**Kick-off: solar-charged pool skimming robot**

Our customer is a large pool-equipment manufacturer that will sell this product under its own label. It wants a cordless floating robot that takes leaves, insects and pollen off the surface of private pools before they sink. It needs 30,000 a year. The ex-works price aim is €170 in the first year, and the yearly price talks will ask for about 3% less each time, so nothing should go in that the job doesn't need.

**Cleaning**
- Sweep at least 100 m² of open water an hour.
- Hold 7 litres of debris, up to 1.5 kg of wet leaves, and retain particles down to 180 microns.
- Keep the catch when the robot stops or backs away.
- Work along walls without hanging up, avoid obstacles, and take commands from a phone.

**Energy**
- Run eight hours on a charge, at an average draw of 7 W.
- Refill an empty battery in six hours of full sun while resting.
- Also charge from the customer's existing 19 V adapter, which has a 5.5 × 2.1 mm plug.

**Handling**
- Fit the customer's carton, 500 × 480 × 220 mm inside, fully assembled.
- Weigh no more than 7.5 kg empty.
- Be lifted from the water by one hand. Take 120 N at the lifting point, which covers a full load and trapped water.
- Be emptied at the pool's edge without tools. No release may need more than 8 N from a finger.

**Environment**
- Chlorinated and salt-water pools, with whole summers left afloat in the sun.
- Electrical parts sealed to IP68.

Layout, materials, processes and suppliers are open. Please come back with a design, a making and assembly plan, and a plain verdict on each target above.

# The design

**1. What the water and the lift ask**

At 10 m/min, 100 m²/h needs a mouth at least 167 mm wide. I take 211 mm, which sweeps 0.211 × 10 × 60 = 127 m²/h. The sill must lie under water and the top of the mouth above it.

Robot and leaves weigh (6.5 + 1.5) × 9.81 = 78 N, so a 120 N lift leaves about 4 kg for trapped water.

**2. The catch lies between two hulls**

A tray on top of one flat hull is simplest. But 6.5 kg on a 400 × 400 mm hull draws only 41 mm, so the tray's sill would stand at or above the surface. I put the tray between twin hulls, at water level.

- Sealed floats stand in the hulls. The air in the battery pan and the electronics box helps, and a foam sheet under the roof is reserve.
- The floats flare forward at the bow, so they bear more as the tray fills.
- On its keels the deck falls 7° aft, so rain runs to two 40 × 4 mm slots under the panel's rear edge.

**3. Two motors and no more**

A paddle wheel in the mouth would pull leaves in. With about 3 W allowed for each motor and 1 W for electronics, a third motor makes 10 W, and 57.7 Wh then lasts 5.8 hours. One propeller with a rudder saves a motor but adds an actuator, and it can't turn the robot on the spot in a corner. Two reversible stern propellers drive and steer by their difference in speed. The price aim points the same way.

- **Propellers:** about 60 mm across, 45 mm pitch, opposite hands, with about 2.5 mm to the duct.
- **Need:** about 11 mNm at 1,050 rpm, an estimate.
- **Motor:** 20 mNm rated at 1,800 rpm. At 36 mNm/A the 1.25 A limit gives 45 mNm.
- **Power:** 11 mNm takes 0.31 A at 6.1 V, or 1.9 W. Direct drive is enough, so there is no gearbox. The driver reads the rotor from its back-EMF, so there is no encoder.
- **Shaft:** 316 steel in two 686 bearings, stepped down from a collar so that no bearing is pressed across the seal's 5 mm track.

**4. Water for the ducts when the filter clogs**

The propellers draw from inside the hulls. Clean water arrives through the tray's floor mesh and two side meshes. As these fill, combs behind the side scoops (2.6 mm gaps) and 40 louvre slots in the hull bottoms (4.6 mm gaps) take over. Without them the shallow ducts would suck air.

**5. A tray that comes out forward**

Lifting the tray out upward would need a hinged solar deck and a moving cable. A front drawer leaves the deck fixed.

- It is 234 mm wide and 87.5 mm high, with 2 mm ABS walls moulded over 180 micron polyester cloth.
- Inside it measures about 836 cm² × 8.55 cm = 7.1 litres.
- Its tail tapers, which guides it home and stands the side meshes clear of the tunnel.
- A polypropylene flap, lighter than water, lies down in the inflow and is shut by backflow. A sprung door would need force from a very weak stream.
- Two tabs hold the drawer. Each spring gives 11 N at 22 mm from the pivot and the thumb presses at 72 mm: 11 × 22 / 72 = 3.4 N, rising to 4.5 N.
- The tabs' hooks catch in two 15 × 9.8 mm windows in the drawer's floor. Open windows would let debris past the cloth, so each has a closed cap moulded over it. The 2.5 mm between hook and flap are just enough: 0.4 mm free, 1.5 mm of cap and 0.6 mm free.
- Both hands are busy with the tabs, so a sprung rocker throws the drawer out by 45 × sin 9.5° = 7.4 mm, past the hooks.

**6. A day's sun on the deck**

Six 2.6 Ah cells, three in series and two in parallel, hold 11.1 × 5.2 = 57.7 Wh. Four cells would last 5.5 hours. They lie low and forward, against the motors and boards at the stern.

The 313 × 321 mm panel is rated at 22 W, and I expect about 14 W when it is hot: 57.7 / 14 = 4.1 hours. Half the panel would take over eight. It lies on four strips of 2 mm foam tape, because the plastic deck outgrows the glass by about 0.8 mm in the sun.

**7. The lift path**

Fingers enter a 112 mm wide pocket under a visor at the bow. The load passes through four 3.5 mm screws into the deck, then mainly through the deck's two outer front screws into the upper body, and by the nearby body screws into the chassis. If the front pair takes everything, each screw carries somewhat over 60 N, because the lift acts 32 mm ahead of them. I estimate that the roof rises 4 mm at the bow; its pegs stand 6 mm deep in the fascia's lugs.

**8. Walls and obstacles**

Four free 38 mm rollers stand 13 to 16 mm outside the side covers. They have soft treads, plain 4 mm pins and no drive. Two ultrasonic sensors look ahead. The release tabs stand about 18 mm ahead of the nose, so they meet a wall first if the sensors miss it.

**9. Keeping the electrics dry**

One box at the stern holds the main and button boards. Its gasket is squeezed from 2.5 to 2.0 mm. Six M8 sockets take the motor, sensor, panel and battery leads, so the box is closed and leak-tested on the bench. Sensor leads run under the side covers, the battery lead under the drawer and the panel lead through the roof. None crosses a moving joint. Keys and charge socket sit at the top of the box. The antenna for the phone link stands above them, in the deck's hollow rear rim.

**10. Materials and making at 30,000 a year**

This volume pays for moulds.

- **ASA, injection moulded:** skin, scoop trims, sensor pads, deck, handle, and the drawer's front, which is welded to its ABS tray. ASA weathers better and is needed in the sun.
- **ABS, injection moulded:** hull, floats, drawer, box. Out of the sun the price aim decides for ABS in nearly every large moulding. Walls in both plastics are mostly 2 to 3 mm, with draft.
- **ABS V0, injection moulded:** battery pan and cell holders.
- **PBT-GF30, injection moulded:** thruster housings, caps, roller forks, ejector, for stable seats in water.
- **PP and PP-GF30, injection moulded:** flap and roller hubs; tabs, propellers and guards.
- **TPE:** treads, moulded over their hubs.
- **Silicone, compression moulded:** gaskets, keypad, charge cap.
- **Die-cut:** meshes, foam and tapes.
- **316 bar, turned and ground:** shafts.
- **316 wire, coiled:** springs.
- **Nickel silver, stamped:** cell strips.
- **FR4, reflowed:** three circuit boards.
- **Bought:** panel, motors, bearings, seals, cells, sensors, connectors, pins, screws.

**11. Assembly and service**

1. Build and leak-test the thrusters.
2. Weld floats and scoop trims; fit rollers to the side covers.
3. Fit out, close and test the electronics box.
4. Weld the pack, lay it in its pan and screw the pan under the chassis with 20 screws.
5. Fit tabs, stern panel, thrusters, guards, box and ejector.
6. Drop in the drawer; fit fascia, floats and covers.
7. Join deck, panel and upper body; plug in the panel and screw the top on from below.

The drawer comes out by hand. Each propeller guard has two screws of its own. The battery lead has a loop, so the pan can be lowered and unplugged.

**12. Check against the memo**

The model that follows doesn't yet have the changes named under eight hours and 7 litres, which must be in it before it is released.

- **Carton:** met; about 454 × 427 × 196 mm over tabs, rollers, charge cap and visor, in a carton of 500 × 480 × 220.
- **Mass:** met, 6.5 kg of the 7.5 allowed.
- **100 m²/h:** to be tested; 127 by geometry. I expect the ducts to draw air above 9 m/min with a full filter, which still gives 114.
- **Eight hours at 7 W:** to be tested; 57.7 / 7 = 8.2 hours when new, with nothing for ageing. A loss of 3% takes it under eight, so larger cells must go in: six of 3.2 Ah hold 11.1 × 6.4 = 71 Wh, which at 80% health still gives 8.1 hours.
- **Solar refill in six hours:** to be tested; 4.1 expected, and 71 / 14 = 5.1 with the larger cells.
- **7 litres:** narrowly missed with the flap shut. The gross volume to the rim is 7.1, but the back of the shut flap stands on average 24 mm behind the tray's front, which costs about 0.5 litre and leaves 6.6. The drawer and the roof over it must be 8 mm higher, which adds 6.6 / 8.55 × 0.8 = 0.62 litre; at about 204 mm the robot still fits the carton. How the bow's opening, the shoulders, the deck and the handle rise with them has to be worked out.
- **1.5 kg of leaves:** to be tested. Wet leaves weigh little in water, but 1.5 kg net of grit would drown the mouth.
- **180 microns:** to be tested; the cloth is right, and closed caps cover the two hook windows, with 0.4 + 1.5 + 0.6 = 2.5 mm for gap, cap and gap between hook and flap.
- **Keeping the catch:** to be tested.
- **Emptying without tools:** met; two thumb tabs free the drawer, which slides out forward.
- **Release force:** to be tested; at the tab's tip I expect 4.5 N from the spring and about 1 N of hook friction, and about 7 N in all for a thumb close against the nose.
- **120 N lift:** to be tested.
- **IP68:** to be tested. At the stern I expect water only some 3 mm below the keys' centres, so their seal matters.
- **Chlorinated and salt water:** to be tested; 304 would pit in the tab and ejector springs, so they are 316, like the shafts, pins and screws.
- **Summers in the sun:** to be tested. The risk with ABS is too great where the sun reaches, above all in the handle and deck, which could turn brittle and drop the robot: those pieces are ASA, at a higher material price.
- **Adapter:** met, 19 V and 5.5 × 2.1 mm.
- **Walls, obstacles, phone:** to be tested, with head-on knocks on the release tabs, which must neither break nor let the drawer go.
- **Price:** not costed. Two direct-drive motors, undriven rollers and ABS out of the sun serve it, but a costed parts list must be set against €170, and against 3% less each year after, before release.

design.py (build123d, millimetres) builds the pieces and their assembly, and ends with product, the parts list, where each made piece names the folder of its shop programs. Its other words: bodies: what moves as one, the first standing still; joins: how the copies of a body hold; joints: a tree, each at 0 in the pose drawn; after: joints that move first; holds_by: the pair that keeps a setting, or hand, or load; flexible: thin and springy; stops: copies that meet at the end of a range; followers: pushed along until they touch; springs: their two ends; cables: drawn only; order: each copy with the way it comes from, and how far; show: about six seconds of the product at work; comes_out: pulls right out; limbs: a latch, tab or flap that bends as part of its piece; yearly: how many are made in a year; spec: the ratings, loads, sizes and flows of such a product; drives: what moves each axis; tools: tool points with their payload; balances: it walks, flies, swims or balances. Part 1 of 3:

FILE: design.py
"""Cordless solar pool skimmer: twin hulls, two ducted stern thrusters, a filter drawer between the hulls and a solar deck."""

import functools
import math

from build123d import *


# The hull's pieces are drawn square to the deck (x across, y aft, z up). TRIM sets them bow-up on the level keels.
TRIM_ANGLE = 7
TRIM, LEVEL = Rot(-TRIM_ANGLE, 0, 0), Rot(TRIM_ANGLE, 0, 0)
SIDES = (1, -1)
WALL, RIB, GAP = 2.8, 1.8, 0.2
DRAFT, SHEET_CORNER = 0.6, 3
SMALL_PILOT, SMALL_CLEAR, SMALL_BOSS = 2.3, 3.2, 6  # for 2.9 thread-forming screws
TINY_PILOT, TINY_CLEAR, TINY_BOSS = 1.7, 2.4, 4.8  # for 2.2 thread-forming screws
LARGE_PILOT, LARGE_CLEAR, LARGE_BOSS = 2.8, 4, 7  # for 3.5 thread-forming screws

# Skin
RIM_Z, ROOF_Z, ROOF_HALF, SHOULDER_Z = 28, 146, 125, 119
SIDE_X, TUMBLEHOME, SEAM_X = 202.5, 3, 183
FLANGE_AHEAD, NOSE_AHEAD, STERN_Y = 191, 208, 211
SHOULDER_DROP = [(-240, 0), (160, 0), (174, 3), (192, 11), (216, 26)]  # y, fall of the shoulders toward the stern
BOW_FACET = [(183.5, -207.5, 123.5), (197.5, -197, 98), (192.5, -189, 119.5)]  # three points of the blend on the side cover's top front corner
QUARTER_HALF = 171  # the stern block that carries the deck
NOSE_BASE = [(137, RIM_Z + GAP, 3), (172, 90, 8), (166, 124, 14), (127, 145.5, 12)]
NOSE_FACE = [(127, 29, 2), (148, 92, 3), (135, 116, 20), (119, 141, 10)]
STERN_EDGE = [(SEAM_X - GAP, RIM_Z), (SEAM_X - GAP, 83), (177, 84), (176.5, 96), (155, 107), (131, 109, 4), (127, 140, 4)]

# Chassis; rows are z, inboard x, outboard x, bow y, radius of the bow corner
HULL_ROWS = [(RIM_Z, 118, 200.6, -200.5, 22), (21, 118.1, 200.3, -200.2, 22), (12, 118.25, 192.5, -197, 20), (-24, 118.8, 162, -145, 14)]
FLOOR_FRONT = -198
TUNNEL_X, TUNNEL_TOP, TUNNEL_FRONT = 117.9, 131, -188
RAIL_X, RAIL_END, LEAD_IN = 86, 96, (18, 5)  # the length and rise of the ramps that lead the drawer in
FLOOR_RIBS, LEAD_CLIPS = (-20, 45, 90), (55, 93)  # the ribs hang in the battery pan, and leave the way under the drawer free
INTAKE_X, INTAKE_Y, INTAKE_BANK, INTAKE_SPINE, INTAKE_PITCH, INTAKE_SLOTS = 145.6, 104, 23, 2.2, 8, 10  # two banks of louvres in each hull's bottom, under the motor pod
INTAKE_HALF, LOUVRE_HEIGHT, LOUVRE_LENGTH, LOUVRE_FOOT, LOUVRE_LAND = 26.1, 6.5, 5.8, 1.5, 0.6  # their frame, and a blade's section
STERN_PROPS_LOW, STERN_PROP_HIGH = (100, 179), (166, 96)  # ribs behind the stern panel: x, or x and lowest z
WELLS, WELL_TOP, WELL_BORE = [(s * x, y) for s in SIDES for x, y in ((179, -140), (179, 138))], 108, 10
# Lugs of the fascia, covers and stern panel: x, y and z of the underside. Feet are screwed down, heads take the roof's pegs
LUG, PEG = 2.8, 5
PEG_PAST, FASCIA_PEG_PAST = 1.5, 3.2  # of a peg's tip below its lug; the bow's stay in while the robot hangs from its handle
FASCIA_FEET = [(s * 133.5, -179, 30) for s in SIDES]
FASCIA_HEADS = [(s * 60, -200, 135.5) for s in SIDES]
COVER_FEET = [(176, y, 29) for y in (-105, -17, 112)]
COVER_HEADS = [(175, y, 110) for y in (-65, 85)]
STERN_FEET = [(s * 108, 199, 36.5) for s in SIDES]
STERN_HEADS = [(s * 120, 200, 135.5) for s in SIDES]
FEET = FASCIA_FEET + [(s * x, y, z) for s in SIDES for x, y, z in COVER_FEET] + STERN_FEET
HEADS = FASCIA_HEADS + [(s * x, y, z) for s in SIDES for x, y, z in COVER_HEADS] + STERN_HEADS

# Side scoop: outlines in y, z
SCOOP_OUTER = [(-200, 115.3), (-18, 99.5, 8), (-26, 32.8, 5), (-200, 32.8)]
SCOOP_INNER = [(-200, 106), (-30, 88, 5), (-34, 42, 3), (-200, 43.5)]
SCOOP_FRONT, SCOOP_TIP, RAMP_FRONT, RAMP_SLOPE, BEVEL_SLOPE = -162, (-176, 108.4), -158, 0.175, 0.062
SCOOP_CHEEK, COMB_PITCH, COMB_TOOTH = 1.8, 4.6, (4, 2)  # the walls beside the ramp
STRAKE = [(-7, 33.5, 3), (168, 33.5, 3), (168, 41, 3), (-7, 41, 3)]

# Deck; rows are z, half width, front y, rear y, front and rear corner radius
DECK_TOP, CREASE_Z, TRAY_Z, DECK_FALL = 170, 139, 153, 1  # the rim falls aft by a further degree, about its front edge
DECK_ROWS = [(124, 171, -185, 208, 27, 12), (CREASE_Z, 174, -190, 212, 30, 14), (151, 173, -189.5, 210.5, 29, 14),
             (156, 172.3, -184, 209.5, 23, 13), (165, 171, -183, 208, 22, 12), (DECK_TOP, 166.5, -179, 205, 19, 10)]
DECK_ROOM = [(120, 170.2, -185.8, 208, 26, 11), (149, 169.7, -185.3, 207.4, 26, 11), (154, 169.4, -181.2, 206.7, 21, 10),
             (163.5, 168.2, -180.2, 205.2, 20, 9), (DECK_TOP - WALL, 165.2, -177.5, 203, 18, 8)]
RECESS_ROWS = [(TRAY_Z, 157.5, -138, 185, 12, 10), (DECK_TOP, 160.5, -155, 187, 20, 10)]
LIFT_SCREW, LIFT_SEAT_R = (155, -160), 13.3  # the deck's outer front screws, on raised seats beside the front wells, carry the lift from the handle
DECK_SCREWS = [(s * x, y) for s in SIDES for x, y in ((45, -164.5), LIFT_SCREW, (60, 195), (105, 195))]
PANEL_HALF, PANEL_FRONT, PANEL_REAR, PANEL_T, RIBBONS, RIBBON_PITCH = 156.5, -137, 184, 4, 9, 34
TAPE, TAPE_T, TAPE_XS = (20, 280), 2, (-118, -42, 42, 118)  # the panel's bed takes up the 0.8 by which the deck outgrows it in the sun
PANEL_Z, PANEL_Y = TRAY_Z + TAPE_T, (PANEL_FRONT + PANEL_REAR) / 2
JUNCTION, JUNCTION_SIZE, ROOF_HOLE = (-143, 125), (22, 44, 9), (-152, 180)
LAMP, LAMP_SEAT = (-96, 196), 159.2
DRAIN_X, DRAIN = 120, (40, 4)  # slots under the panel's rear edge
HANDLE_PLAN = [(70, -200, 500), (162, -179, 18), (162, -156, 3), (70, -139, 400)]
HANDLE_TOP, HANDLE_CROWN, HANDLE_TILT, HANDLE_WALL, HANDLE_LIP = 177, 6.2, 3.5, 3, 165
HANDLE_BEVEL = (33, 22.5)  # run and fall of the visor's front edge
GRIP_HALF, GRIP_BACK, GRIP_FLOOR, GRIP_WALL = 56, -170, 148.6, 2.4  # the finger pocket under the visor
HANDLE_SCREWS, HANDLE_SEAT = [(s * x, y) for s in SIDES for x, y in ((20, -162.5), (66, -170))], 159.5

# Drawer and flap
FRAME_HALF, FRAME_Z, MOUTH_HALF, MOUTH_Z = 118, (42, 131.5), 105.5, (51, 124.5)
DRAWER_Z, DRAWER_HALF, DRAWER_REAR, DRAWER_WALL, DRAWER_TRAVEL = (42, 129.5), 117.1, 158, 2, 390
WAIST_Y, TAIL_HALF, TAIL_DROP = 30, 101, 3  # aft of the waist the drawer narrows: it leads itself in, and its side meshes stand free
REBATE_X, REBATE_RAMP, REBATE_Z = 94, (-187, -176), 45.6  # the hooks run free under the drawer's edges until this ramp
FRAME_LEAD, OVERTRAVEL = 1.5, 0.8
HOOK_CAP = (45.6, 47.1)  # underside and top of the caps over the hooks' windows: 0.4 above the hook, 0.6 below the flap
MESH_T, FLOOR_MESH, SIDE_MESH = 0.5, (176, 270, 15), (110, 68, 90, 86)  # width, length, centre
FLAP_AT, FLAP_HALF, FLAP_LENGTH, FLAP_RISE, FLAP_FACE, TRUNNION = (-199.5, 49.5), 107.5, 78, 80, 2.3, 3.6

# Release tabs
TAB_X, TAB_WIDTH, TAB_Z, TAB_TIP, TAB_HEEL = 102, 43, (21.5, 34), -230, -204
TAB_PIN, TAB_PIN_HOLE, TAB_PIN_X = (4, 40), 4.2, 81.5
TAB_PIVOT, TAB_BORE, STEM_WIDTH, STEM_Z, TAB_SWING, HOOK_Y = (-158, 36), 4.3, 28.6, (33.5, 37), 7.8, -196
STEM_RIBS, STEM_RIB_TOP, HOOK_X, HOOK_TOP, HOOK_LENGTH = 11.5, 41, 5, 45.2, 8.2
SPRING_Y, SPRING_SEAT, SPRING_D, SPRING_WIRE, SPRING_COILS, SPRING_FREE = -180, 16, 8, 0.8, 8, 26.5  # 11 N fitted, 3.4 at the tab's tip

# Ejector: a rocker under the drawer, which throws it 7.5 out when both tabs are pressed
EJECTOR_Y, EJECTOR_ARM, EJECTOR_HALF, EJECTOR_T, EJECTOR_SWING, EJECTOR_POST, EJECTOR_POST_TOP = 137, 45, 6.5, 4.4, 9.5, 7.4, 37.5
KICK_D, KICK_WIRE, KICK_COILS, KICK_FREE, KICK_FITTED, KICK_Z = 10, 0.9, 9, 38, 23, 33.3  # 12.5 N with the drawer home, 6.5 at the stop

# Guide rollers, in the level frame
ROLLER_D, ROLLER_T, ROLLER_RIBS, ROLLER_X, ROLLER_YS, ROLLER_Z = 38, 10, 40, 194.5, (-183, 208), 65
ROLLER_PIN, FORK_BORE, FORK_GAP, FORK_HEIGHT, FORK_BACK, FORK_PLATE = 4, 4.15, 11, 16, -12, 2.5
FORK_HOLES = [(3, 14), (3, 24)]
FORK_PROPS = [(-187.5, 36.4), (196.5, 95.7)]  # y and z of the ribs that take a knock on a front and a rear roller, in the hull's frame

# Sensor pads
PAD_X, PAD_Z, PAD_SIZE, PAD_AHEAD = 152, 57.5, (22, 51), 205.5
PAD_SEAT, PAD_EARS, PAD_FLANGE, SENSOR_D, SENSOR_LENGTH, SENSOR_UP = -189.5, 17.5, 2.4, 16, 14, 13

# Thrusters: z runs aft along the shaft, from the inside of the stern panel
THRUSTER_X, THRUSTER_Z, THREE = 145, 64.5, (90, 210, 330)
PROP_D, PROP_PITCH, PROP_Z, HUB_D, HUB_LENGTH = 60, 45, -15, 14, 14
BLADE_SPAN, BLADE_T = 16, 2  # height of the helix that the blades are cut from; thickness along the shaft
DUCT_BORE, DUCT_LENGTH, DUCT_BOLTS, POD_WALL = 65, 38, 38.5, 2.4
DUCT_PILOT, DUCT_KEY, GUARD_BOLTS = 67.6, 150, (45, 225)  # the spigot that enters the stern panel; angles of its key and of the guard's own screws
# The shaft steps down from its collar, so that no bearing is pressed over the seal's track and the lip clears flat and thread
SHAFT_Z, SHAFT_CHAMFER, SHAFT_D, COLLAR_D, TRACK_D, HUB_SEAT, THREAD_D = (-73.5, -1.5), 0.4, 6, 7.6, 5, 4, 3
COLLAR_Z, TRACK_Z, TRACK_LEAD, HUB_STEP, SHAFT_FLAT, SHAFT_THREAD, SHAFT_PITCH = (-39, -37), (-31.2, -22.3), (1.2, 0.25), -10.5, 1.55, 7.8, 0.5
SEAL_D, SEAL_Z, BEARING_D, BEARING_T, BEARING_ZS = 12, (-30, -24), 13, 5, (-37, -73)
BEARING_SEAT, BEARING_SPLIT, BEARING_RELIEF, WAVE_GAP = BEARING_D + 0.02, 8.2, 10, 0.9
STATOR_D, STATOR_BORE, STATOR_Z, SPIGOT_D = 32, 17.8, (-66, -46), 32.4
POD_FRONT, POD_BOLTS, POD_LEAD, CAP_T, GUARD_T, RING_CORD = -72, 22, 11.5, 2.6, 2.5, 1.5

# Electronics box
BOX_HALF, BOX_HEIGHT, BOX_Z, BOX_WALL, BOX_CORNER = 104, 100, 88, 2.5, 7
LID_Y, BOX_RIM, BOX_FLANGE, BOX_BACK, GASKET = 164, 168.5, 171.5, 205.5, 2.5
LID_STAND_OFF = 5.3  # of the lid's screws from the wall
LID_END_SCREWS = [(s * (BOX_HALF + LID_STAND_OFF), BOX_Z) for s in SIDES]
LID_SCREWS = [(x, BOX_Z + s * (BOX_HEIGHT / 2 + LID_STAND_OFF)) for s in SIDES for x in (-96, -48, 0, 48, 96)] + LID_END_SCREWS
MAIN_Z, POST_TOP, LID_STOPS = 80, 186, (75, 47, 61)  # x, and lowest and highest z of the ribs that stop the drawer
BOX_POSTS = [(a * 62, MAIN_Z + b * 31) for a in SIDES for b in SIDES]
PORTS = {"Supply": (180, 124), "Sensor": (180, 108), "Motor": (194, 116)}  # y, z of the M8 sockets in each end wall; pack on the right, panel on the left
PORT_THREAD, PORT_BODY, PORT_LENGTH, PLUG_AT, PLUG_D, PLUG_LENGTH = 8, 6.5, 12.5, 7, 9.7, 26
LEAD_D, ANTENNA, ANTENNA_THREAD, FACE_CORD = 3.5, (-45, 196), 6, 1
BOARD_T, BOARD_CORNER, BOARD_SEAT, MAIN_BOARD, MAIN_HOLES = 1.6, 2, 196, (134, 72), [(x, z - MAIN_Z) for x, z in BOX_POSTS]
KEYPAD_Z, KEY_D, KEYPAD, KEY_XS = 125.4, 9, (38, 19), (-8, 8)  # keys and charge socket stand at the top of the box, above the water
KEYPAD_SQUEEZE, SWITCH_HEIGHT, BUTTON_BOARD_T = (0.8, 0.4), 5.1, 2  # the rim is so much too high at the board and at the box
BUTTON_BOARD, BUTTON_BOARD_Z, BUTTON_HOLES = (72, 28), 121, [(a * 24, b * 10) for a in SIDES for b in SIDES]
BUTTON_SCREWS = [(x, BUTTON_BOARD_Z - y) for x, y in BUTTON_HOLES]
# Sockets: the place of each along its edge of the main board, on the right (1) or the left (-1); the button board's own
SOCKETS = {"battery": (1, 19.5), "right motor": (1, 7), "right sensor": (1, -5.2), "buttons": (1, -19.4),
           "adapter": (-1, 20.5), "panel": (-1, 8), "left motor": (-1, -4.5), "left sensor": (-1, -17)}
BUTTON_SOCKET = (31, -4)
JACK_X, JACK_Z, COLLAR_BORE, CAP_HOLE, ANCHOR_DROP = -81, 125.4, 16.4, 16, 20

# Battery pan, low between the hulls, with the cells forward to level the trim
PAN_HALF, PAN_Y, PAN_WALL, PAN_TOP, PAN_FLANGE = 100, (-128, 142), 2.8, RIM_Z - WALL, 14
PAN_GROOVE, PAN_GROOVE_DEPTH, PAN_CORD = (-0.5, 2.7), 2, 2.6  # the groove's walls, outward from the pan's outline, and the round gasket in it
PAN_SCREWS = [(s * (PAN_HALF + 9.5), y) for s in SIDES for y in range(-118, 133, 50)] + [(x, y) for x in (-72, -24, 24, 72) for y in (PAN_Y[0] - 9.5, PAN_Y[1] + 9.5)]
CELL_D, CELL_LENGTH, CELL_PITCH, CELL_Y, PAD_T = 18.4, 65, 20, -85, 3
HOLDER_DEPTH, HOLDER_END, HOLDER_WALL = 7, 1.2, 1.3
STRIP_T, STRIP_WIDTH, STRIP_CORNER, LINK_LENGTH, END_LENGTH = 0.2, 8, 1.5, 3 * CELL_PITCH + 10, CELL_PITCH + 12
BATTERY_PAD = (6 * CELL_PITCH - 2, CELL_LENGTH - 2 * HOLDER_DEPTH - 2)
CELL_XS, CELL_Z = [(k - 2.5) * CELL_PITCH for k in range(6)], PAN_TOP - 0.7 * PAD_T - CELL_D / 2
PACK_BOARD, PACK_BOARD_AT, PACK_HOLES = (76, 32), (0, -26, 11), [(a * 34, b * 12) for a in SIDES for b in SIDES]
PACK_PADS = {"B-": (-27, -11), "B1": (-12, -7), "B+": (12, -7), "B2": (27, -11)}  # where the wires from the strips are soldered
PAN_LEAD, PAN_LEAD_SEAT, GROMMET_D, GROMMET_SEAT, GROMMET_LENGTH = (20, 22), 25, 7, 6.4, 5
PACK_GROMMET, PACK_SEAT = 13, 11.6  # the seat passes the pack lead's plug

# Floats
FLOAT_X, FLOAT_Y, FLOAT_WALL, FLOAT_STEP = (122, 170), (-126, 100, 159), 3, 94
FLARE = [(-196, 93), (FLOAT_Y[0], 82)]  # the bow overhangs the water, and bears as the drawer fills
BULGE_X, BULGE = 192, (-11, 97, 19, 107, 7)  # aft of the scoop the float swells toward the side cover
ROOF_FLOAT, ROOF_FLOAT_CORNER = (220, 300, 12), 8
LID_WINDOW = (-107.5, 107.5, 165, 183, 2)  # in the roof, for the top of the box's flange


def tan(degrees):
    return math.tan(math.radians(degrees))


def bow(z, ahead):
    """y of the plumb plane that stands so far ahead of the origin."""
    return -ahead / math.cos(math.radians(TRIM_ANGLE)) - z * tan(TRIM_ANGLE)


def side(z, depth=0.0):
    """x of the side cover's face, or so deep under it."""
    return SIDE_X - z * tan(TUMBLEHOME) - depth


def keel(y, lift=0.0):
    """z of the level plane that lies so far above the keels."""
    return y * tan(TRIM_ANGLE) + lift / math.cos(math.radians(TRIM_ANGLE))


def at_x(x):
    return lambda y, z: (x, y, z)


def at_y(y):
    return lambda x, z: (x, y, z)


def at_z(z):
    return lambda x, y: (x, y, z)


def at_bow(ahead):
    return lambda x, z: (x, bow(z, ahead), z)


def at_keel(x):
    return lambda y, height: (x, y, keel(y) + height)


def at_side(depth, slope=0.0, start=0.0):
    return lambda y, z: (side(z, depth + slope * (y - start)), y, z)


def both(half):
    """A whole outline from the corners of its right half."""
    return [*half, *((-p[0], *p[1:]) for p in reversed(half) if p[0])]


def oblong(u0, u1, v0, v1, radius=0.0):
    return [(u0, v0, radius), (u1, v0, radius), (u1, v1, radius), (u0, v1, radius)]


def centred(u, v, width, height, radius=0.0):
    return oblong(u - width / 2, u + width / 2, v - height / 2, v + height / 2, radius)


def corners(points):
    """Each corner with its radius and the directions of the edges that leave it."""
    spots = [Vector(*p[:2]) for p in points]
    return [(p, (*points[k], 0)[2], (spots[k - 1] - p).normalized(), (spots[(k + 1) % len(spots)] - p).normalized()) for k, p in enumerate(spots)]


def inset(points, by):
    """The outline moved inward; its radii follow."""
    turn = math.copysign(1, sum(a[0] * b[1] - a[1] * b[0] for a, b in zip(points, [*points[1:], points[0]])))
    moved = []
    for p, radius, back, on in corners(points):
        sine = turn * on.cross(back).Z
        q = p + (back + on) * (by / sine)
        moved.append((q.X, q.Y, max(radius - math.copysign(1, sine) * by, 0.4) if radius else 0))
    return moved


def outline(points, on):
    """A face through corners (u, v) or (u, v, radius), laid on a plane."""
    lay, ends, edges = lambda p: Vector(on(p.X, p.Y)), [], []
    for p, radius, back, ahead in corners(points):
        half = math.radians(back.get_angle(ahead)) / 2
        reach = radius / math.tan(half)
        ends.append((lay(p + back * reach), lay(p + (back + ahead).normalized() * (radius / math.sin(half) - radius)), lay(p + ahead * reach), radius))
    for (a, mid, b, radius), following in zip(ends, [*ends[1:], ends[0]]):
        if radius:
            edges.append(Edge.make_three_point_arc(a, mid, b))
        if (following[0] - b).length > 1e-6:
            edges.append(Edge.make_line(b, following[0]))
    return Face(Wire(edges))


def stack(*faces):
    """A ruled loft."""
    return Solid.make_loft([f.outer_wire() for f in faces], ruled=True)


def prism(points, plane, start, end, narrow=0.0):
    """The outline from one plane to the next, narrowed all round at the second."""
    return stack(outline(points, plane(start)), outline(inset(points, narrow) if narrow else points, plane(end)))


def rib(points, plane, root, tip, draft=DRAFT):
    """The outline at its tip, growing by the draft toward its root."""
    return prism(points, plane, tip, root, -abs(tip - root) * tan(draft))


def block(x0, x1, y0, y1, z0, z1):
    return Solid.make_box(abs(x1 - x0), abs(y1 - y0), abs(z1 - z0), Plane((min(x0, x1), min(y0, y1), min(z0, z1))))


def rod(d, root, tip, draft=0.0):
    """A round of diameter d at its tip, growing by the draft toward its root."""
    way = Vector(tip) - Vector(root)
    plane = Plane(root, z_dir=way)
    return Solid.make_cone(d / 2 + way.length * tan(draft), d / 2, way.length, plane) if draft else Solid.make_cylinder(d / 2, way.length, plane)


def pilot(d, mouth, floor):
    """A screw's or shaft's hole, d at its mouth, with a lead-in and draft."""
    way = Vector(floor) - Vector(mouth)
    return rod(d - 2 * way.length * tan(DRAFT), mouth, floor, DRAFT) + rod(d - 0.1, Vector(mouth) - way.normalized() * 0.1, Vector(mouth) + way.normalized() * 0.4, 40)


def turned(points):
    """A solid about z from corners (r, z)."""
    return Solid.revolve(outline(points, at_y(0)), 360, Axis.Z)


def lug(hole, plane, root):
    """A flat lug that reaches from a wall, along x or y, to just past its hole."""
    (x, y, z), width = hole, 11 if hole in HEADS else 9
    along, across = (x, y) if plane is at_x else (y, x)
    tip = along - math.copysign(min(width / 2, 5), root - along)
    return rib(centred(across, z + LUG / 2, width, LUG - 9 * tan(DRAFT)), plane, root, tip)


def lug_holes(feet, heads):
    return [rod(d, (x, y, z - 1), (x, y, z + LUG + 1)) for d, lugs in ((SMALL_CLEAR, feet), (PEG + 0.5, heads)) for x, y, z in lugs]


def handed(part):
    """The left-hand piece from the right-hand one."""
    with BuildPart() as left:
        add(part.mirror(Plane.YZ))
    return left.part


# ---------------------------------------------------------------- outer bodies

def section(drop=0.0):
    return both([(side(-40), -40), (side(SHOULDER_Z - drop), SHOULDER_Z - drop, 14), (ROOF_HALF, ROOF_Z - drop, 12)])


@functools.cache
def gable(depth=0.0):
    """The body's cross-section, run straight through from bow to stern."""
    return prism(inset(section(), depth), at_y, -260, 260)


@functools.cache
def plan(depth=0.0):
    """The body's outline from above: a plumb bow with cut corners and a stern with round ones."""
    def level(z):
        front, rear = bow(z, FLANGE_AHEAD), STERN_Y - (z - RIM_Z) * tan(0.7)
        return outline(inset(both([(SEAM_X, front), (204, front + 10.5), (204, rear - 0.6, 14), (SEAM_X - 1, rear)]), depth), at_z(z))
    return stack(level(10), level(160))


@functools.cache
def quarter(depth=0.0):
    return rib(inset(oblong(-QUARTER_HALF + 0.8, QUARTER_HALF - 0.8, 120, STERN_Y + 0.5, 13), depth), at_z, 90, 155) & gable(depth)


@functools.cache
def skin(depth=0.0):
    """The body between chassis and deck, or what lies so deep under its surface."""
    a, b, c = (Vector(p) for p in BOW_FACET)
    facet = Plane(a, x_dir=b - a, z_dir=(b - a).cross(c - a)) * block(-15, 50, -30, 40, -depth, 20)
    return (stack(*(outline(inset(section(drop), depth), at_y(y)) for y, drop in SHOULDER_DROP)) & plan(depth)) - [facet, facet.mirror(Plane.YZ)]


@functools.cache
def roof(depth=0.0):
    return skin(depth) + (quarter(depth) & plan(depth))


def above_keel(lift=0.0):
    return LEVEL * block(-300, 300, -300, 300, lift, 300)


@functools.cache
def hull(depth=0.0):
    """The right hull under the rim, or the room so deep inside it."""
    rows = [outline([(x0 + depth, y + 1.55 * depth, 3), (x1 - depth * (1 if z > 20 else 1.3), y + 1.55 * depth, r - depth),
                     (x1 - depth * (1 if z > 20 else 1.3), STERN_Y - depth, 12 - depth), (x0 + depth, STERN_Y - depth, 1)], at_z(z + (depth > 0 and z == RIM_Z)))
            for z, x0, x1, y, r in HULL_ROWS]
    return stack(*rows) & above_keel(depth)


@functools.cache
def nose(depth=0.0):
    """The faceted nose round the mouth."""
    base, face = (inset(both(points), 0.8 * depth) for points in (NOSE_BASE, NOSE_FACE))
    return stack(outline(base, at_bow(FLANGE_AHEAD - depth)), outline(face, at_bow(NOSE_AHEAD - depth)))


def deck_z(z, y):
    """The height at y of the row that is z high at the deck's front. The rim falls aft; the tray and the skirt do not."""
    share = min(max((z - TRAY_Z) / (DECK_TOP - WALL - TRAY_Z), 0), 1)
    return z - share * (y - DECK_ROWS[-1][2]) * tan(DECK_FALL)


def deck_body(rows, depth=0.0):
    return stack(*(outline(inset([(-w, y0, r0), (w, y0, r0), (w, y1, r1), (-w, y1, r1)], depth), lambda x, y: (x, y, deck_z(z, y))) for z, w, y0, y1, r0, r1 in rows))


@functools.cache
def recess(wall=0.0):
    (z, *floor), top = RECESS_ROWS
    return deck_body([(z - 1.3 * wall, *floor), top], -wall)


def roller_places():
    """Right front, right rear, left front, left rear, in the level frame. The rear forks hang upside down."""
    return [Pos(s * ROLLER_X, y, ROLLER_Z) * Rot(180 * (y > 0), 0, 0) for s in SIDES for y in ROLLER_YS]


def thruster_place(s):
    return Pos(s * THRUSTER_X, STERN_Y - WALL, THRUSTER_Z) * Rot(90, 0, 0) * Rot(0, 180, 0)


def round_three(radius, angles=THREE):
    return [(radius * math.cos(math.radians(a)), radius * math.sin(math.radians(a))) for a in angles]


# ---------------------------------------------------------------- chassis and skin

def well(x, y, wall=0.0):
    """The bore of a screw well, or its outside."""
    return rod(WELL_BORE + 2 * wall, (x, y, -25), (x, y, WELL_TOP - WALL * (1 - wall / 2.2)), DRAFT)


def foot_bore(x, y, z):
    """Cores a tall boss out from below."""
    return rod(3.4, (x, y, -20), (x, y, z - 10), DRAFT)


def spring_cup(s, wall=0.0):
    return rod(SPRING_D + 0.8 + 2 * wall, (s * TAB_X, SPRING_Y, RIM_Z), (s * TAB_X, SPRING_Y, SPRING_SEAT - wall), 2)


def lead_boss(wall=0.0):
    """The sunk seat of the battery lead's grommet, or its outside."""
    x, y = PAN_LEAD
    cup = rod(PACK_GROMMET + 3.4 + 2 * wall, (x, y, RIM_Z), (x, y, PAN_LEAD_SEAT - wall), 1)
    return cup + rod(PACK_SEAT + 2 * wall, (x, y, PAN_LEAD_SEAT), (x, y, PAN_LEAD_SEAT - GROMMET_LENGTH), DRAFT)


def fork_prop(s, k, root):
    """A rib that ends just inboard of a roller fork's free arm."""
    (y, z), x = FORK_PROPS[k], ROLLER_X + FORK_BACK - 0.3
    return rib(oblong(s * (x - 14), s * x, y - RIB / 2, y + RIB / 2), at_z, root, z)


def stern_prop(x, root, tip):
    return rib(oblong(x - RIB / 2, x + RIB / 2, STERN_Y - WALL - 9, STERN_Y - WALL - 0.3), at_z, root, tip)


def tab_pin_hole(s):
    return rod(TAB_PIN_HOLE, (s * TAB_PIN_X, *TAB_PIVOT), (s * (TUNNEL_X + 4), *TAB_PIVOT))


def pad_bore(s, grow=0.0):
    """Cores the pad of a tab's pin out from below."""
    return rod(3.8 + 2 * grow, (s * (TAB_PIN_X + 2), TAB_PIVOT[0], PAN_TOP - 1), (s * (TAB_PIN_X + 2), TAB_PIVOT[0], TAB_PIVOT[1] - 4.2 + grow), 1)


def ramped_rib(x, width, front, rear, root, tip):
    """A rib along the drawer's way, with a ramp at its front end."""
    length, rise = LEAD_IN
    back = math.copysign(1, root - tip)
    ramp = prism([(front - 1, tip + back * rise), (front + length, tip), (front + length, tip - back), (front - 1, tip - back)], at_x, x - width, x + width)
    return rib(oblong(x - width / 2, x + width / 2, front, rear), at_z, root, tip) - ramp


def ejector_seats():
    """The ejector's post, the stud that stops it, and the pocket for its spring."""
    x, y, r = -EJECTOR_ARM, EJECTOR_Y - KICK_FITTED, KICK_D / 2 + 0.3
    stud = Pos(0, EJECTOR_Y) * Rot(0, 0, -EJECTOR_SWING) * rod(4, (32, -EJECTOR_HALF - 2.05, RIM_Z - 1), (32, -EJECTOR_HALF - 2.05, RIM_Z + EJECTOR_T), DRAFT)
    pocket = [(x - r - 2, y - 2), (x + r + 2, y - 2), (x + r + 2, y + 7), (x + r, y + 7), (x + r, y - 0.1), (x - r, y - 0.1), (x - r, y + 7), (x - r - 2, y + 7)]
    return [rod(EJECTOR_POST - 0.2, (0, EJECTOR_Y, RIM_Z - 1), (0, EJECTOR_Y, EJECTOR_POST_TOP), DRAFT), stud, rib(pocket, at_z, RIM_Z - 1, KICK_Z + 4.8)]


def louvre_slot():
    """The way behind a blade whose foot stands at y = 0. Its ends have draft both ways from the slant on which the mould shuts."""
    crest, toe, top = (LOUVRE_LENGTH, LOUVRE_HEIGHT - LOUVRE_LAND), (INTAKE_PITCH, LOUVRE_LAND), INTAKE_PITCH + LOUVRE_LENGTH - LOUVRE_FOOT
    slant = (crest[1] - toe[1]) / (crest[0] - toe[0])
    below = [crest, (LOUVRE_FOOT, 0), (LOUVRE_FOOT, -1), (INTAKE_PITCH, -1), toe]
    above = [crest, toe, (top, LOUVRE_HEIGHT), (top, LOUVRE_HEIGHT + 1), (LOUVRE_LENGTH, LOUVRE_HEIGHT + 1)]

    def end(s):
        return lambda y, height: at_keel(s * (INTAKE_BANK / 2 + abs(height - toe[1] - slant * (y - toe[0])) * tan(DRAFT)))(y, height)
    lower, upper = (stack(*(outline(points, end(s)) for s in SIDES)) for points in (below, above))
    return lower + upper


def intake_place(s):
    return Pos(s * INTAKE_X, INTAKE_Y, keel(INTAKE_Y))


def intake_frame():
    """The raised bed that the louvres stand in. It ends level with the hull's bottom at the last slot, which drains the hull."""
    length = INTAKE_SLOTS * INTAKE_PITCH
    flank = [(LOUVRE_LAND, LOUVRE_LAND), (length, LOUVRE_LAND), (length - INTAKE_PITCH + LOUVRE_LENGTH + LOUVRE_LAND, LOUVRE_HEIGHT), (LOUVRE_LENGTH - LOUVRE_FOOT, LOUVRE_HEIGHT)]
    return prism(flank, at_keel, -2 * INTAKE_HALF, 2 * INTAKE_HALF) & rib(oblong(-INTAKE_HALF, INTAKE_HALF, 0, length), at_z, 0, keel(length) + LOUVRE_HEIGHT)


@functools.cache
def make_chassis():
    """Two hulls and the floor between them, with the drawer's tunnel and rails."""
    rail_top, floor_half = DRAWER_Z[0] - GAP, HULL_ROWS[0][1] + 1
    hulls = [hull(), hull().mirror(Plane.YZ)]
    envelope = hulls[0] + hulls[1] + block(-199, 199, -195, 205, RIM_Z, 200)
    with BuildPart() as chassis:
        add(hulls)
        add([hull(WALL), hull(WALL).mirror(Plane.YZ)], mode=Mode.SUBTRACT)
        add(block(-floor_half, floor_half, FLOOR_FRONT, STERN_Y, RIM_Z - WALL, RIM_Z) & above_keel())
        with Locations(*(intake_place(s) for s in SIDES)):  # louvres: they feed the propellers as the filter fills, and going astern throw their wash forward
            add(intake_frame())
            with Locations(*(at_keel(s * (INTAKE_BANK + INTAKE_SPINE) / 2)(k * INTAKE_PITCH, 0) for s in SIDES for k in range(INTAKE_SLOTS))):
                add(louvre_slot(), mode=Mode.SUBTRACT)
        for s in SIDES:
            tunnel = rib(oblong(s * TUNNEL_X, s * (TUNNEL_X + 1.8), TUNNEL_FRONT, WAIST_Y), at_z, RIM_Z - 1, TUNNEL_TOP)
            add([tunnel, ramped_rib(s * RAIL_X, 2.2, TUNNEL_FRONT, RAIL_END, RIM_Z - 1, rail_top)])
            add(rib(oblong(s * (TAB_PIN_X - 1.8), s * RAIL_X, TAB_PIVOT[0] - 4, TAB_PIVOT[0] + 4), at_z, RIM_Z - 1, rail_top - 1.5))  # the tab's pin bottoms in this pad
            add([fork_prop(s, 0, -10) & envelope, *(stern_prop(s * x, RIM_Z - 3, 34) & above_keel(1) for x in STERN_PROPS_LOW)])
            add([rib(centred(PAN_LEAD[0] + s * (LEAD_D / 2 + 0.95), y, 2, 6), at_z, RIM_Z - 1, 39.8) for y in LEAD_CLIPS])  # pinch the battery lead under the drawer
        add([rib(centred(0, y, 2 * (PAN_HALF - 4), RIB), at_z, PAN_TOP + 1, PAN_TOP - 4.5) for y in FLOOR_RIBS])
        add([rib(centred(0, PAN_Y[0] - 1, 2 * RAIL_X, RIB), at_z, RIM_Z - 1, 33), *ejector_seats()])
        add([rib(oblong(s * 120, s * 135, y, y + 2), at_z, -20, 26) & envelope for s in SIDES for y in (FLOAT_Y[0] - 2.8, FLOAT_Y[1] + 0.6)])  # locate the floats
        add([*(rod(SMALL_BOSS, (x, y, RIM_Z - 1), (x, y, 35), 1) for x, y in PAN_SCREWS), lead_boss(2.1)])
        add([*(pilot(SMALL_PILOT, (x, y, PAN_TOP), (x, y, 33)) for x, y in PAN_SCREWS), lead_boss()], mode=Mode.SUBTRACT)
        add(pilot(SMALL_PILOT, (0, EJECTOR_Y, EJECTOR_POST_TOP), (0, EJECTOR_Y, RIM_Z - 0.6)), mode=Mode.SUBTRACT)
        add([well(x, y, 2.2) & envelope for x, y in WELLS])
        add([rod(SMALL_BOSS, (x, y, -10 if abs(x) > floor_half else RIM_Z - 1), (x, y, z), DRAFT) & (envelope if abs(x) > floor_half else above_keel()) for x, y, z in FEET])
        add([spring_cup(s, 2) for s in SIDES])
        add([*(well(x, y) for x, y in WELLS), *(spring_cup(s) for s in SIDES), *(hole(s) for s in SIDES for hole in (tab_pin_hole, pad_bore))], mode=Mode.SUBTRACT)
        add([rod(4, (s * TAB_X, SPRING_Y, SPRING_SEAT - 3), (s * TAB_X, SPRING_Y, SPRING_SEAT)) for s in SIDES], mode=Mode.SUBTRACT)  # the springs' cups drain
        add([rod(LARGE_CLEAR, (x, y, WELL_TOP - 4), (x, y, WELL_TOP)) for x, y in WELLS], mode=Mode.SUBTRACT)
        add([pilot(SMALL_PILOT, (x, y, z), (x, y, z - (12 if 50 < y < 150 else 8.4))) for x, y, z in FEET], mode=Mode.SUBTRACT)
        add([foot_bore(x, y, z) for x, y, z in FEET if y < 50], mode=Mode.SUBTRACT)
    return chassis.part


def stern_opening():
    """The room that the stern panel takes in the upper body."""
    edge = [(SEAM_X + 5, RIM_Z), (SEAM_X + 5, STERN_EDGE[3][1] - 0.7), *STERN_EDGE[4:]]
    return prism(inset(both(edge), -GAP), at_y, STERN_Y - 7, 260)


def lift_seat(s, depth=0.0):
    """The roof's flat carried out over the shoulder, inside the deck's front corner, or what lies so deep under it."""
    (x, y), r = LIFT_SCREW, LIFT_SEAT_R - depth
    points = [(s * (ROOF_HALF - 8), y - r), (s * (x + r), y - r, r - 1), (s * (x + r), y + r, r - 1), (s * (ROOF_HALF - 8), y + r)]
    return rib(points, at_z, SHOULDER_Z, ROOF_Z - depth, 1)


@functools.cache
def make_upper_body():
    """The roof with its sloping shoulders."""
    half = SEAM_X - GAP
    with BuildPart() as body:
        add([roof(), *(lift_seat(s) for s in SIDES)])
        add([roof(WALL), stern_opening(), *(lift_seat(s, WALL) for s in SIDES)], mode=Mode.SUBTRACT)
        add(prism(oblong(-half, half, 90, 160), at_bow, FLANGE_AHEAD - WALL - 0.3, -260), mode=Mode.INTERSECT)
        guides = [ramped_rib(s * x, 2.3, -202, rear, ROOF_Z - 1, DRAWER_Z[1] + 0.8) for s in SIDES for x, rear in ((114.6, WAIST_Y + 20), (80, -ROOF_FLOAT[1] / 2 - 1))]
        add(guides)  # lead the drawer in, and hold it down
        add(rib(centred(0, DRAWER_REAR - 1.3, 2 * TAIL_HALF, RIB), at_z, ROOF_Z - 1, DRAWER_Z[1] + 0.8))
        add(rib(centred(0, -180, 228, RIB), at_z, ROOF_Z - 1, 135))
        add([prop & roof(1) for s in SIDES for prop in (fork_prop(s, 1, ROOF_Z), stern_prop(s * STERN_PROP_HIGH[0], ROOF_Z, STERN_PROP_HIGH[1]))])
        add([rod(PEG, (x, y, ROOF_Z), (x, y, z - (FASCIA_PEG_PAST if (x, y, z) in FASCIA_HEADS else PEG_PAST)), DRAFT) & gable(1) for x, y, z in HEADS])
        add([rod(LARGE_BOSS, (x, y, ROOF_Z), (x, y, WELL_TOP), DRAFT) & gable(1) for x, y in WELLS])
        add([pilot(LARGE_PILOT, (x, y, WELL_TOP), (x, y, ROOF_Z)) & gable(2.2) for x, y in WELLS], mode=Mode.SUBTRACT)
        add([*(rod(LARGE_CLEAR, (x, y, ROOF_Z - 4), (x, y, ROOF_Z)) for x, y in DECK_SCREWS), *(rod(12, (x, y, 125), (x, y, ROOF_Z), 1) for x, y in (ROOF_HOLE, ANTENNA))], mode=Mode.SUBTRACT)
        add(prism(oblong(*LID_WINDOW), at_z, ROOF_Z - WALL, ROOF_Z), mode=Mode.SUBTRACT)
    return body.part


def pad_outline(x=0.0, z=0.0, grow=0.0):
    return inset(centred(x, z, *PAD_SIZE, PAD_SIZE[0] / 2 - 0.2), -grow)


def frame_outline(grow=0.0):
    return inset(oblong(-FRAME_HALF, FRAME_HALF, *FRAME_Z, 5), -grow)


def tab_notch(s):
    half = TAB_WIDTH / 2 + 0.6
    return stack(*(outline(oblong(s * TAB_X - w, s * TAB_X + w, 15, TAB_Z[1]), at_y(y)) for w, y in ((half + 0.6, -190), (half, -240))))


def roller_slots():
    """The ways for the right-hand rollers and their forks, cut along x."""
    r, h = ROLLER_D / 2 + 1.3, FORK_HEIGHT / 2 + 0.3
    return [LEVEL * place * prism(centred(0, 0, 2 * r, 2 * h), at_x, 8, -r, -0.35) for place in roller_places()[:2]]


@functools.cache
def make_fascia():
    plate = prism(section(), at_bow, FLANGE_AHEAD, FLANGE_AHEAD - WALL) & block(-SEAM_X + GAP, SEAM_X - GAP, -260, 0, RIM_Z + GAP, 200)
    within = nose(1) + prism(oblong(-180, 180, RIM_Z, 140), at_bow, FLANGE_AHEAD - 1, 150)
    with BuildPart() as fascia:
        add([plate, nose()])
        add(nose(WALL), mode=Mode.SUBTRACT)
        for s in SIDES:  # sockets and screw bosses for the sensor pads
            add(rib(pad_outline(s * PAD_X, PAD_Z, 2.2), at_y, -225, PAD_SEAT) & within)
            add([rod(SMALL_BOSS, (x, -225, PAD_Z), (x, PAD_SEAT, PAD_Z), DRAFT) & within for x in (s * PAD_X - PAD_EARS, s * PAD_X + PAD_EARS)])
            add([pilot(SMALL_PILOT, (x, PAD_SEAT, PAD_Z), (x, PAD_SEAT - depth, PAD_Z)) for x, depth in ((s * (PAD_X - PAD_EARS), 18), (s * (PAD_X + PAD_EARS), 8.2))], mode=Mode.SUBTRACT)
        add([lug(hole, at_y, -230) & within for hole in FASCIA_FEET + FASCIA_HEADS])
        add(lug_holes(FASCIA_FEET, FASCIA_HEADS), mode=Mode.SUBTRACT)
        add([rib(pad_outline(s * PAD_X, PAD_Z, 0.2), at_y, PAD_SEAT + 1, -222) for s in SIDES], mode=Mode.SUBTRACT)
        add([prism(frame_outline(0.5), at_bow, NOSE_AHEAD + 1, NOSE_AHEAD - 5), *(tab_notch(s) for s in SIDES)], mode=Mode.SUBTRACT)
        add(prism(frame_outline(1.4), at_bow, NOSE_AHEAD, NOSE_AHEAD - FRAME_LEAD, 0.9), mode=Mode.SUBTRACT)
        low, high = (keel(-196, ROLLER_Z + s * (FORK_HEIGHT / 2 + 0.7)) for s in (-1, 1))
        add([block(s * (ROLLER_X - ROLLER_D / 2 - 1.5), s * 200, -230, -180, low, high) for s in SIDES], mode=Mode.SUBTRACT)
    return fascia.part


def scoop_mask(grow=0.0):
    """Ends the trim's bars: the lower one square, the upper one round and further forward."""
    (y, z), r = SCOOP_TIP, 6
    points = [(SCOOP_FRONT, 20), (0, 20), (0, 125), (SCOOP_FRONT, 125), (SCOOP_FRONT, z + r - 1), (y - r, z + r + 0.5, r - 0.5), (y - r, z - r + 0.5, r - 0.5), (SCOOP_FRONT, z - r - 1)]
    return prism(inset(points, -grow), at_x, 170, 210, 0.5)


def tongue(by=0.0):
    """The footprint of the scoop's ramp, or what lies so far within it. It narrows inward, for draft."""
    return prism(inset(SCOOP_INNER, 0.15 + by), at_x, 215, 160, 0.7)


def ramp(top, bottom):
    return stack(*(outline(oblong(RAMP_FRONT, 0, 30, 120), at_side(d, RAMP_SLOPE, RAMP_FRONT)) for d in (top, bottom)))


def slot_y(z):
    """y of the scoop's rear edge."""
    (y1, z1, _), (y0, z0, _) = SCOOP_INNER[1:3]
    return y0 + (y1 - y0) * (z - z0) / (z1 - z0)


def cheeks():
    """Walls above and below the ramp, out to the trim's edge: only the slot at the rear is open."""
    under_trim = stack(*(outline(oblong(-130, 0, 30, 120), trim_bevel(d)) for d in (0.6, 40)))
    ends = prism([(slot_y(30) - 4.5, 30), (0, 30), (0, 120), (slot_y(120) - 4.5, 120)], at_x, 150, 220, -0.8)
    return (tongue() & ramp(-30, 1) & under_trim) - [tongue(SCOOP_CHEEK), ends]


@functools.cache
def make_side_cover_right():
    window = (prism(inset(SCOOP_OUTER, -GAP), at_x, 186, 210) & scoop_mask(GAP)) - (tongue() & block(150, 220, -210, RAMP_FRONT, 0, 130))
    with BuildPart() as cover:
        add(skin())
        add(skin(WALL), mode=Mode.SUBTRACT)
        add(prism([(SEAM_X, RIM_Z + 2 * GAP), (SIDE_X, RIM_Z + GAP), (SIDE_X, 200), (SEAM_X, 200)], at_y, -260, 260), mode=Mode.INTERSECT)
        add([window, *roller_slots(), prism(STRAKE, at_side, -1, 1.2)], mode=Mode.SUBTRACT)
        add([ramp(0, WALL) & tongue(), cheeks()])
        add([lug(hole, at_x, SIDE_X) & skin(1) for hole in COVER_FEET + COVER_HEADS])
        add([rib(centred(y, 70, RIB, 68), at_x, SIDE_X, 192) & skin(1) for y in (102, 160)])
        add(lug_holes(COVER_FEET, COVER_HEADS), mode=Mode.SUBTRACT)
        for place in roller_places()[:2]:  # bosses for the roller forks, and a rib behind each that takes a head-on knock
            seat, back = FORK_BACK + FORK_PLATE, ROLLER_D / 2 + 4.4
            add((LEVEL * place * rib(oblong(back, back + 15, 1, 1 + RIB), at_x, 10, -7)) & skin(2))
            add([(LEVEL * place * rod(SMALL_BOSS, (10, y, z), (seat, y, z), DRAFT)) & skin(1) for y, z in FORK_HOLES])
            add([LEVEL * place * pilot(SMALL_PILOT, (seat, y, z), (seat + 10, y, z)) for y, z in FORK_HOLES], mode=Mode.SUBTRACT)
    return cover.part


@functools.cache
def make_side_cover_left():
    return handed(make_side_cover_right())


def trim_bevel(under=0.0):
    return at_side(0.8 + under, BEVEL_SLOPE, SCOOP_INNER[0][0])


@functools.cache
def make_scoop_trim_right():
    with BuildPart() as trim:
        add(prism(SCOOP_OUTER, at_side, WALL, -0.6, 0.06))
        add(stack(outline(SCOOP_OUTER, at_side(WALL)), outline(inset(SCOOP_INNER, -0.8), trim_bevel(2.4))))
        flange = prism(inset(SCOOP_OUTER, -3.5), at_side, WALL, WALL + 1.6) - prism(inset(SCOOP_OUTER, 2), at_side, 0, 10)
        add([flange & block(150, 220, -95, 0, 0, 109), flange & block(150, 220, SCOOP_FRONT, -115, 0, 50)])  # welded behind the cover
        add(stack(outline(inset(SCOOP_OUTER, 2.2), at_side(-0.6)), outline(SCOOP_INNER, trim_bevel())), mode=Mode.SUBTRACT)
        add(stack(outline(SCOOP_INNER, trim_bevel()), outline(inset(SCOOP_INNER, -1.2), trim_bevel(3))), mode=Mode.SUBTRACT)
        add(scoop_mask(), mode=Mode.INTERSECT)
        add(prism(oblong(SCOOP_FRONT - 8, SCOOP_FRONT - 1, 97, 104.5), at_side, WALL, WALL + 1.6))  # the upper bar's tip is welded by this tab
    return trim.part


@functools.cache
def make_scoop_trim_left():
    return handed(make_scoop_trim_right())


def duct_pilot(grow=0.0, start=0.0, end=WALL):
    """The outside of a thruster's spigot, with the key that clocks it."""
    key = Rot(0, 0, DUCT_KEY) * block(DUCT_BORE / 2 + 0.5, DUCT_PILOT / 2 + 1 + grow, -1.5 - grow, 1.5 + grow, start, end)
    return rod(DUCT_PILOT + 2 * grow, (0, 0, start), (0, 0, end)) + key

@functools.cache
def make_stern_panel():
    """Carries the thrusters and the electronics box."""
    inside = STERN_Y - WALL
    with BuildPart() as panel:
        add(prism(both(STERN_EDGE), at_y, inside, STERN_Y))
        add(rib(centred(0, 33, 192, RIB), at_y, inside + 1, inside - 5))
        add([lug(hole, at_y, inside + 1) for hole in STERN_FEET + STERN_HEADS])
        add(lug_holes(STERN_FEET, STERN_HEADS), mode=Mode.SUBTRACT)
        holes = [duct_pilot(0.3), *(rod(SMALL_CLEAR, (x, y, 0), (x, y, WALL)) for x, y in round_three(DUCT_BOLTS, THREE + GUARD_BOLTS))]
        add([thruster_place(s) * hole for s in SIDES for hole in holes], mode=Mode.SUBTRACT)
        with BuildSketch(Plane.XZ.offset(-STERN_Y)):
            with Locations(*BOX_POSTS):
                Circle(SMALL_CLEAR / 2)
            with Locations((0, KEYPAD_Z)):
                SlotCenterToCenter(KEY_XS[1] - KEY_XS[0], KEY_D + 4)
            with Locations((JACK_X, JACK_Z)):
                Circle(CAP_HOLE / 2)
            with Locations((JACK_X, JACK_Z - ANCHOR_DROP)):
                Circle(2)
        extrude(amount=WALL, mode=Mode.SUBTRACT)
    return panel.part


def handle_cup(x, y, wall=0.0):
    return rod(LARGE_BOSS + 0.6 + 2 * wall, (x, y, DECK_TOP), (x, y, HANDLE_SEAT - 1.25 * wall), 1)


def grip(wall=0.0):
    """The finger pocket in the deck's front, or its outside."""
    return rib(inset(oblong(-GRIP_HALF, GRIP_HALF, -210, GRIP_BACK, 6), -wall), at_z, HANDLE_TOP, GRIP_FLOOR - wall, 1)


@functools.cache
def make_deck():
    """The raised frame round the solar panel."""
    under = TRAY_Z - WALL
    with BuildPart() as deck:
        add(deck_body(DECK_ROWS))
        add(deck_body(DECK_ROOM) - [recess(2.2), grip(GRIP_WALL)], mode=Mode.SUBTRACT)
        add([recess(), gable(), grip()], mode=Mode.SUBTRACT)
        add([rib(centred(x, 15, RIB, 294), at_z, under + 1, ROOF_Z + 0.3) for x in (-110, -37, 37, 110)])
        add([rib(centred(0, y, 220, RIB), at_z, under + 1, ROOF_Z + 0.3) for y in (-100, -20, 60, 140)])
        add([rod(LARGE_BOSS, (x, y, deck_z(DECK_TOP, y) - 1), (x, y, ROOF_Z), DRAFT) for x, y in DECK_SCREWS])
        add([*(handle_cup(x, y, 2) & block(-99, 99, -199, 0, 0, DECK_TOP - 1) for x, y in HANDLE_SCREWS), rod(6.5, (*LAMP, deck_z(DECK_TOP, LAMP[1]) - 1), (*LAMP, LAMP_SEAT), 1)])
        add([pilot(LARGE_PILOT, (x, y, ROOF_Z), (x, y, deck_z(DECK_TOP, y) - 2.2)) for x, y in DECK_SCREWS], mode=Mode.SUBTRACT)
        add([handle_cup(x, y) + rod(LARGE_CLEAR, (x, y, 150), (x, y, DECK_TOP)) for x, y in HANDLE_SCREWS], mode=Mode.SUBTRACT)
        add([rod(3.1, (*LAMP, LAMP_SEAT), (*LAMP, DECK_TOP)), prism(centred(*JUNCTION, JUNCTION_SIZE[0] + 2, JUNCTION_SIZE[1] + 8, 3), at_z, under - 1, TRAY_Z + 0.01)], mode=Mode.SUBTRACT)
        add([prism(centred(s * DRAIN_X, RECESS_ROWS[0][3] - 0.1 - DRAIN[1] / 2, *DRAIN, 1), at_z, under - 1, TRAY_Z + 0.01) for s in SIDES], mode=Mode.SUBTRACT)
    return deck.part


def handle_body(depth=0.0):
    """A crowned visor with a bevelled edge."""
    walls = rib(inset(both(HANDLE_PLAN), depth), at_z, 150, 180, 1.5)
    arch = Edge.make_bezier((-200, 20, -HANDLE_CROWN), (0, 20, HANDLE_CROWN), (200, 20, -HANDLE_CROWN))
    under = Wire.make_polygon([(200, 20, -HANDLE_CROWN), (200, 20, -40), (-200, 20, -40), (-200, 20, -HANDLE_CROWN)], close=False)
    crown = Pos(0, HANDLE_PLAN[-1][1], HANDLE_TOP - depth) * Rot(HANDLE_TILT, 0, 0) * Solid.extrude(Face(Wire([arch, *under.edges()])), (0, -100, 0))
    run, fall = HANDLE_BEVEL
    bevel = prism(inset(both([(70, -188, 500), (175, -164), (175, -100)]), depth * math.hypot(run, fall) / fall), at_z, HANDLE_TOP + 1, HANDLE_TOP + 1 - fall, -run)
    return walls & crown & bevel


@functools.cache
def handle_seat():
    """What the handle stands on: the deck's front rim, and the arch of the grip ahead of it."""
    (z0, _, y0, *_), (z1, _, y1, *_) = RECESS_ROWS
    front = DECK_ROWS[-2][2] - 1
    rim = prism([(front, 140), (front, deck_z(z1, front)), (y1 + 0.1, deck_z(z1, y1)), (y0 + 1.1, z0 - 0.9), (y0 + 1.1, 140)], at_x, -200, 200)
    arch = Face(Wire([Edge.make_three_point_arc((-135, -230, z1), (0, -230, HANDLE_LIP), (135, -230, z1)),
                      *Wire.make_polygon([(135, -230, z1), (200, -230, z1), (200, -230, 140), (-200, -230, 140), (-200, -230, z1), (-135, -230, z1)], close=False).edges()]))
    ends = [prism([(front, 140), (front, deck_z(z1, front)), (y0, deck_z(z1, y0)), (y0, 140)], at_x, s * 139, s * 200) for s in SIDES]
    return rim + ends + Solid.extrude(arch, (0, front + 230, 0))


@functools.cache
def make_handle():
    """The visor over the deck's front edge; fingers reach under its lip to lift the robot."""
    with BuildPart() as handle:
        add(handle_body())
        add([handle_body(HANDLE_WALL), handle_seat()], mode=Mode.SUBTRACT)
        add([rod(LARGE_BOSS, (x, y, 180), (x, y, HANDLE_SEAT), 1) & handle_body(1) for x, y in HANDLE_SCREWS])
        add([pilot(LARGE_PILOT, (x, y, HANDLE_SEAT), (x, y, 171.8)) for x, y in HANDLE_SCREWS], mode=Mode.SUBTRACT)
    return handle.part


@functools.cache
def make_solar_panel():
    """Glass laminate with its junction box underneath."""
    with BuildPart() as panel:
        with BuildSketch(Plane.XY.offset(PANEL_Z)):
            with Locations((0, PANEL_Y)):
                RectangleRounded(2 * PANEL_HALF, PANEL_REAR - PANEL_FRONT, 12)
        extrude(amount=PANEL_T)
        with Locations((*JUNCTION, PANEL_Z)):
            Box(*JUNCTION_SIZE, align=(Align.CENTER, Align.CENTER, Align.MAX))
    return panel.part


@functools.cache
def make_panel_tape():
    """Acrylic foam, sticky on both sides."""
    return flat_piece(*TAPE, SHEET_CORNER, TAPE_T)


@functools.cache
def make_bus_ribbon():
    with BuildPart() as ribbon:
        Box(1.8, PANEL_REAR - PANEL_FRONT - 3, 0.2, align=(Align.CENTER, Align.CENTER, Align.MIN))
    return ribbon.part


def float_outline(top=160):
    """From the side: it stands on the hull's bottom, and reaches aft over the motor pod and forward over the sensor."""
    (front, step, rear), (stem, forefoot) = FLOAT_Y, FLARE
    return [(front, keel(front, WALL), 7), (step, keel(step, WALL), 7), (step, FLOAT_STEP, 4), (rear, FLOAT_STEP, 7), (rear, top), (stem[0], top), (*stem, 7), (*forefoot, 4)]


def float_body(depth=0.0):
    x0, x1 = FLOAT_X
    walls = prism(inset(float_outline(), depth), at_x, x0 + FLOAT_WALL, x1 - depth, 0.6)
    bilge = prism([(x1 - 14, -30), (x1 + 7, 3), (x1 + 7, 160), (x0, 160), (x0, -30)], at_y, -200, 200).translate((-1.2 * depth, 0, 0))
    return (walls & gable(WALL + 0.1 + depth) & bilge) + rib(inset(oblong(*BULGE), depth), at_x, x1 - 10, BULGE_X - depth, 1)


@functools.cache
def make_float_right():
    """A sealed air chamber. Its comb stands behind the side scoop's slot, and keeps leaves out."""
    teeth = [SCOOP_INNER[2][1] + COMB_PITCH * (k + 0.5) for k in range(10)]
    with BuildPart() as tub:
        add(float_body())
        add(float_body(FLOAT_WALL), mode=Mode.SUBTRACT)
        add([rib(centred(y, 70, RIB, 180), at_x, BULGE_X, FLOAT_X[0] + 9) & float_body(1) for y in (-150, -95, -45, 20, 60)])
        add([rib(centred(slot_y(z) + COMB_TOOTH[0] / 2 - 0.2, z, *COMB_TOOTH), at_x, FLOAT_X[1] - 1, side(z, 14.4)) for z in teeth])
    return tub.part


@functools.cache
def make_float_lid_right():
    """Welded on the float, and located by a lip. Its ear keeps the release tab's pin in."""
    x0, x1 = FLOAT_X[0], FLOAT_X[0] + FLOAT_WALL
    points = float_outline(ROOF_Z - WALL - 0.7)
    with BuildPart() as lid:
        add([prism(points, at_x, x1, x0, 0.1), prism(oblong(TAB_PIVOT[0] - 5, FLOAT_Y[0] + 9, TAB_PIVOT[1] - 6, TAB_PIVOT[1] + 6, 4), at_x, x1, x0, 0.1)])
        add(prism(inset(points, FLOAT_WALL + 0.3), at_x, x1, x1 + 2, 0.6) - prism(inset(points, FLOAT_WALL + 2.4), at_x, x1, x1 + 2))
    return lid.part


@functools.cache
def make_float_lid_left():
    return handed(make_float_lid_right())


@functools.cache
def make_float_left():
    return handed(make_float_right())


@functools.cache
def make_roof_float():
    """Foam sheet under the roof: reserve buoyancy, and the drawer's ceiling."""
    with BuildPart() as sheet:
        with BuildSketch():
            RectangleRounded(*ROOF_FLOAT[:2], ROOF_FLOAT_CORNER)
        extrude(amount=ROOF_FLOAT[2])
    return sheet.part


# ---------------------------------------------------------------- drawer, flap and release tabs

@functools.cache
def tray(depth=0.0):
    """The drawer's outside, or the room so deep inside it; open to the front."""
    (z0, z1), (foot, head) = DRAWER_Z, REBATE_RAMP
    points = inset(both([(DRAWER_HALF, -260), (DRAWER_HALF, WAIST_Y), (TAIL_HALF, DRAWER_REAR, 7)]), depth)
    low, knee = z0 + depth, z0 + 2.5 + 0.4 * depth
    body = stack(outline(inset(points, lean(z0) + knee - low), at_z(low)), outline(inset(points, lean(knee)), at_z(knee)), outline(points, at_z(z1)))
    rebate = stack(*(outline(oblong(x - 0.7 * depth, 130, y - 0.2 * depth, 200), at_z(z + depth)) for x, y, z in ((REBATE_X - 1.5, foot, z0), (REBATE_X, head, REBATE_Z))))
    return body - [rebate, rebate.mirror(Plane.YZ)]


def lean(z):
    """How far the drawer's wall stands in at this height, by its draft."""
    return (DRAWER_Z[1] - z) * tan(DRAFT)
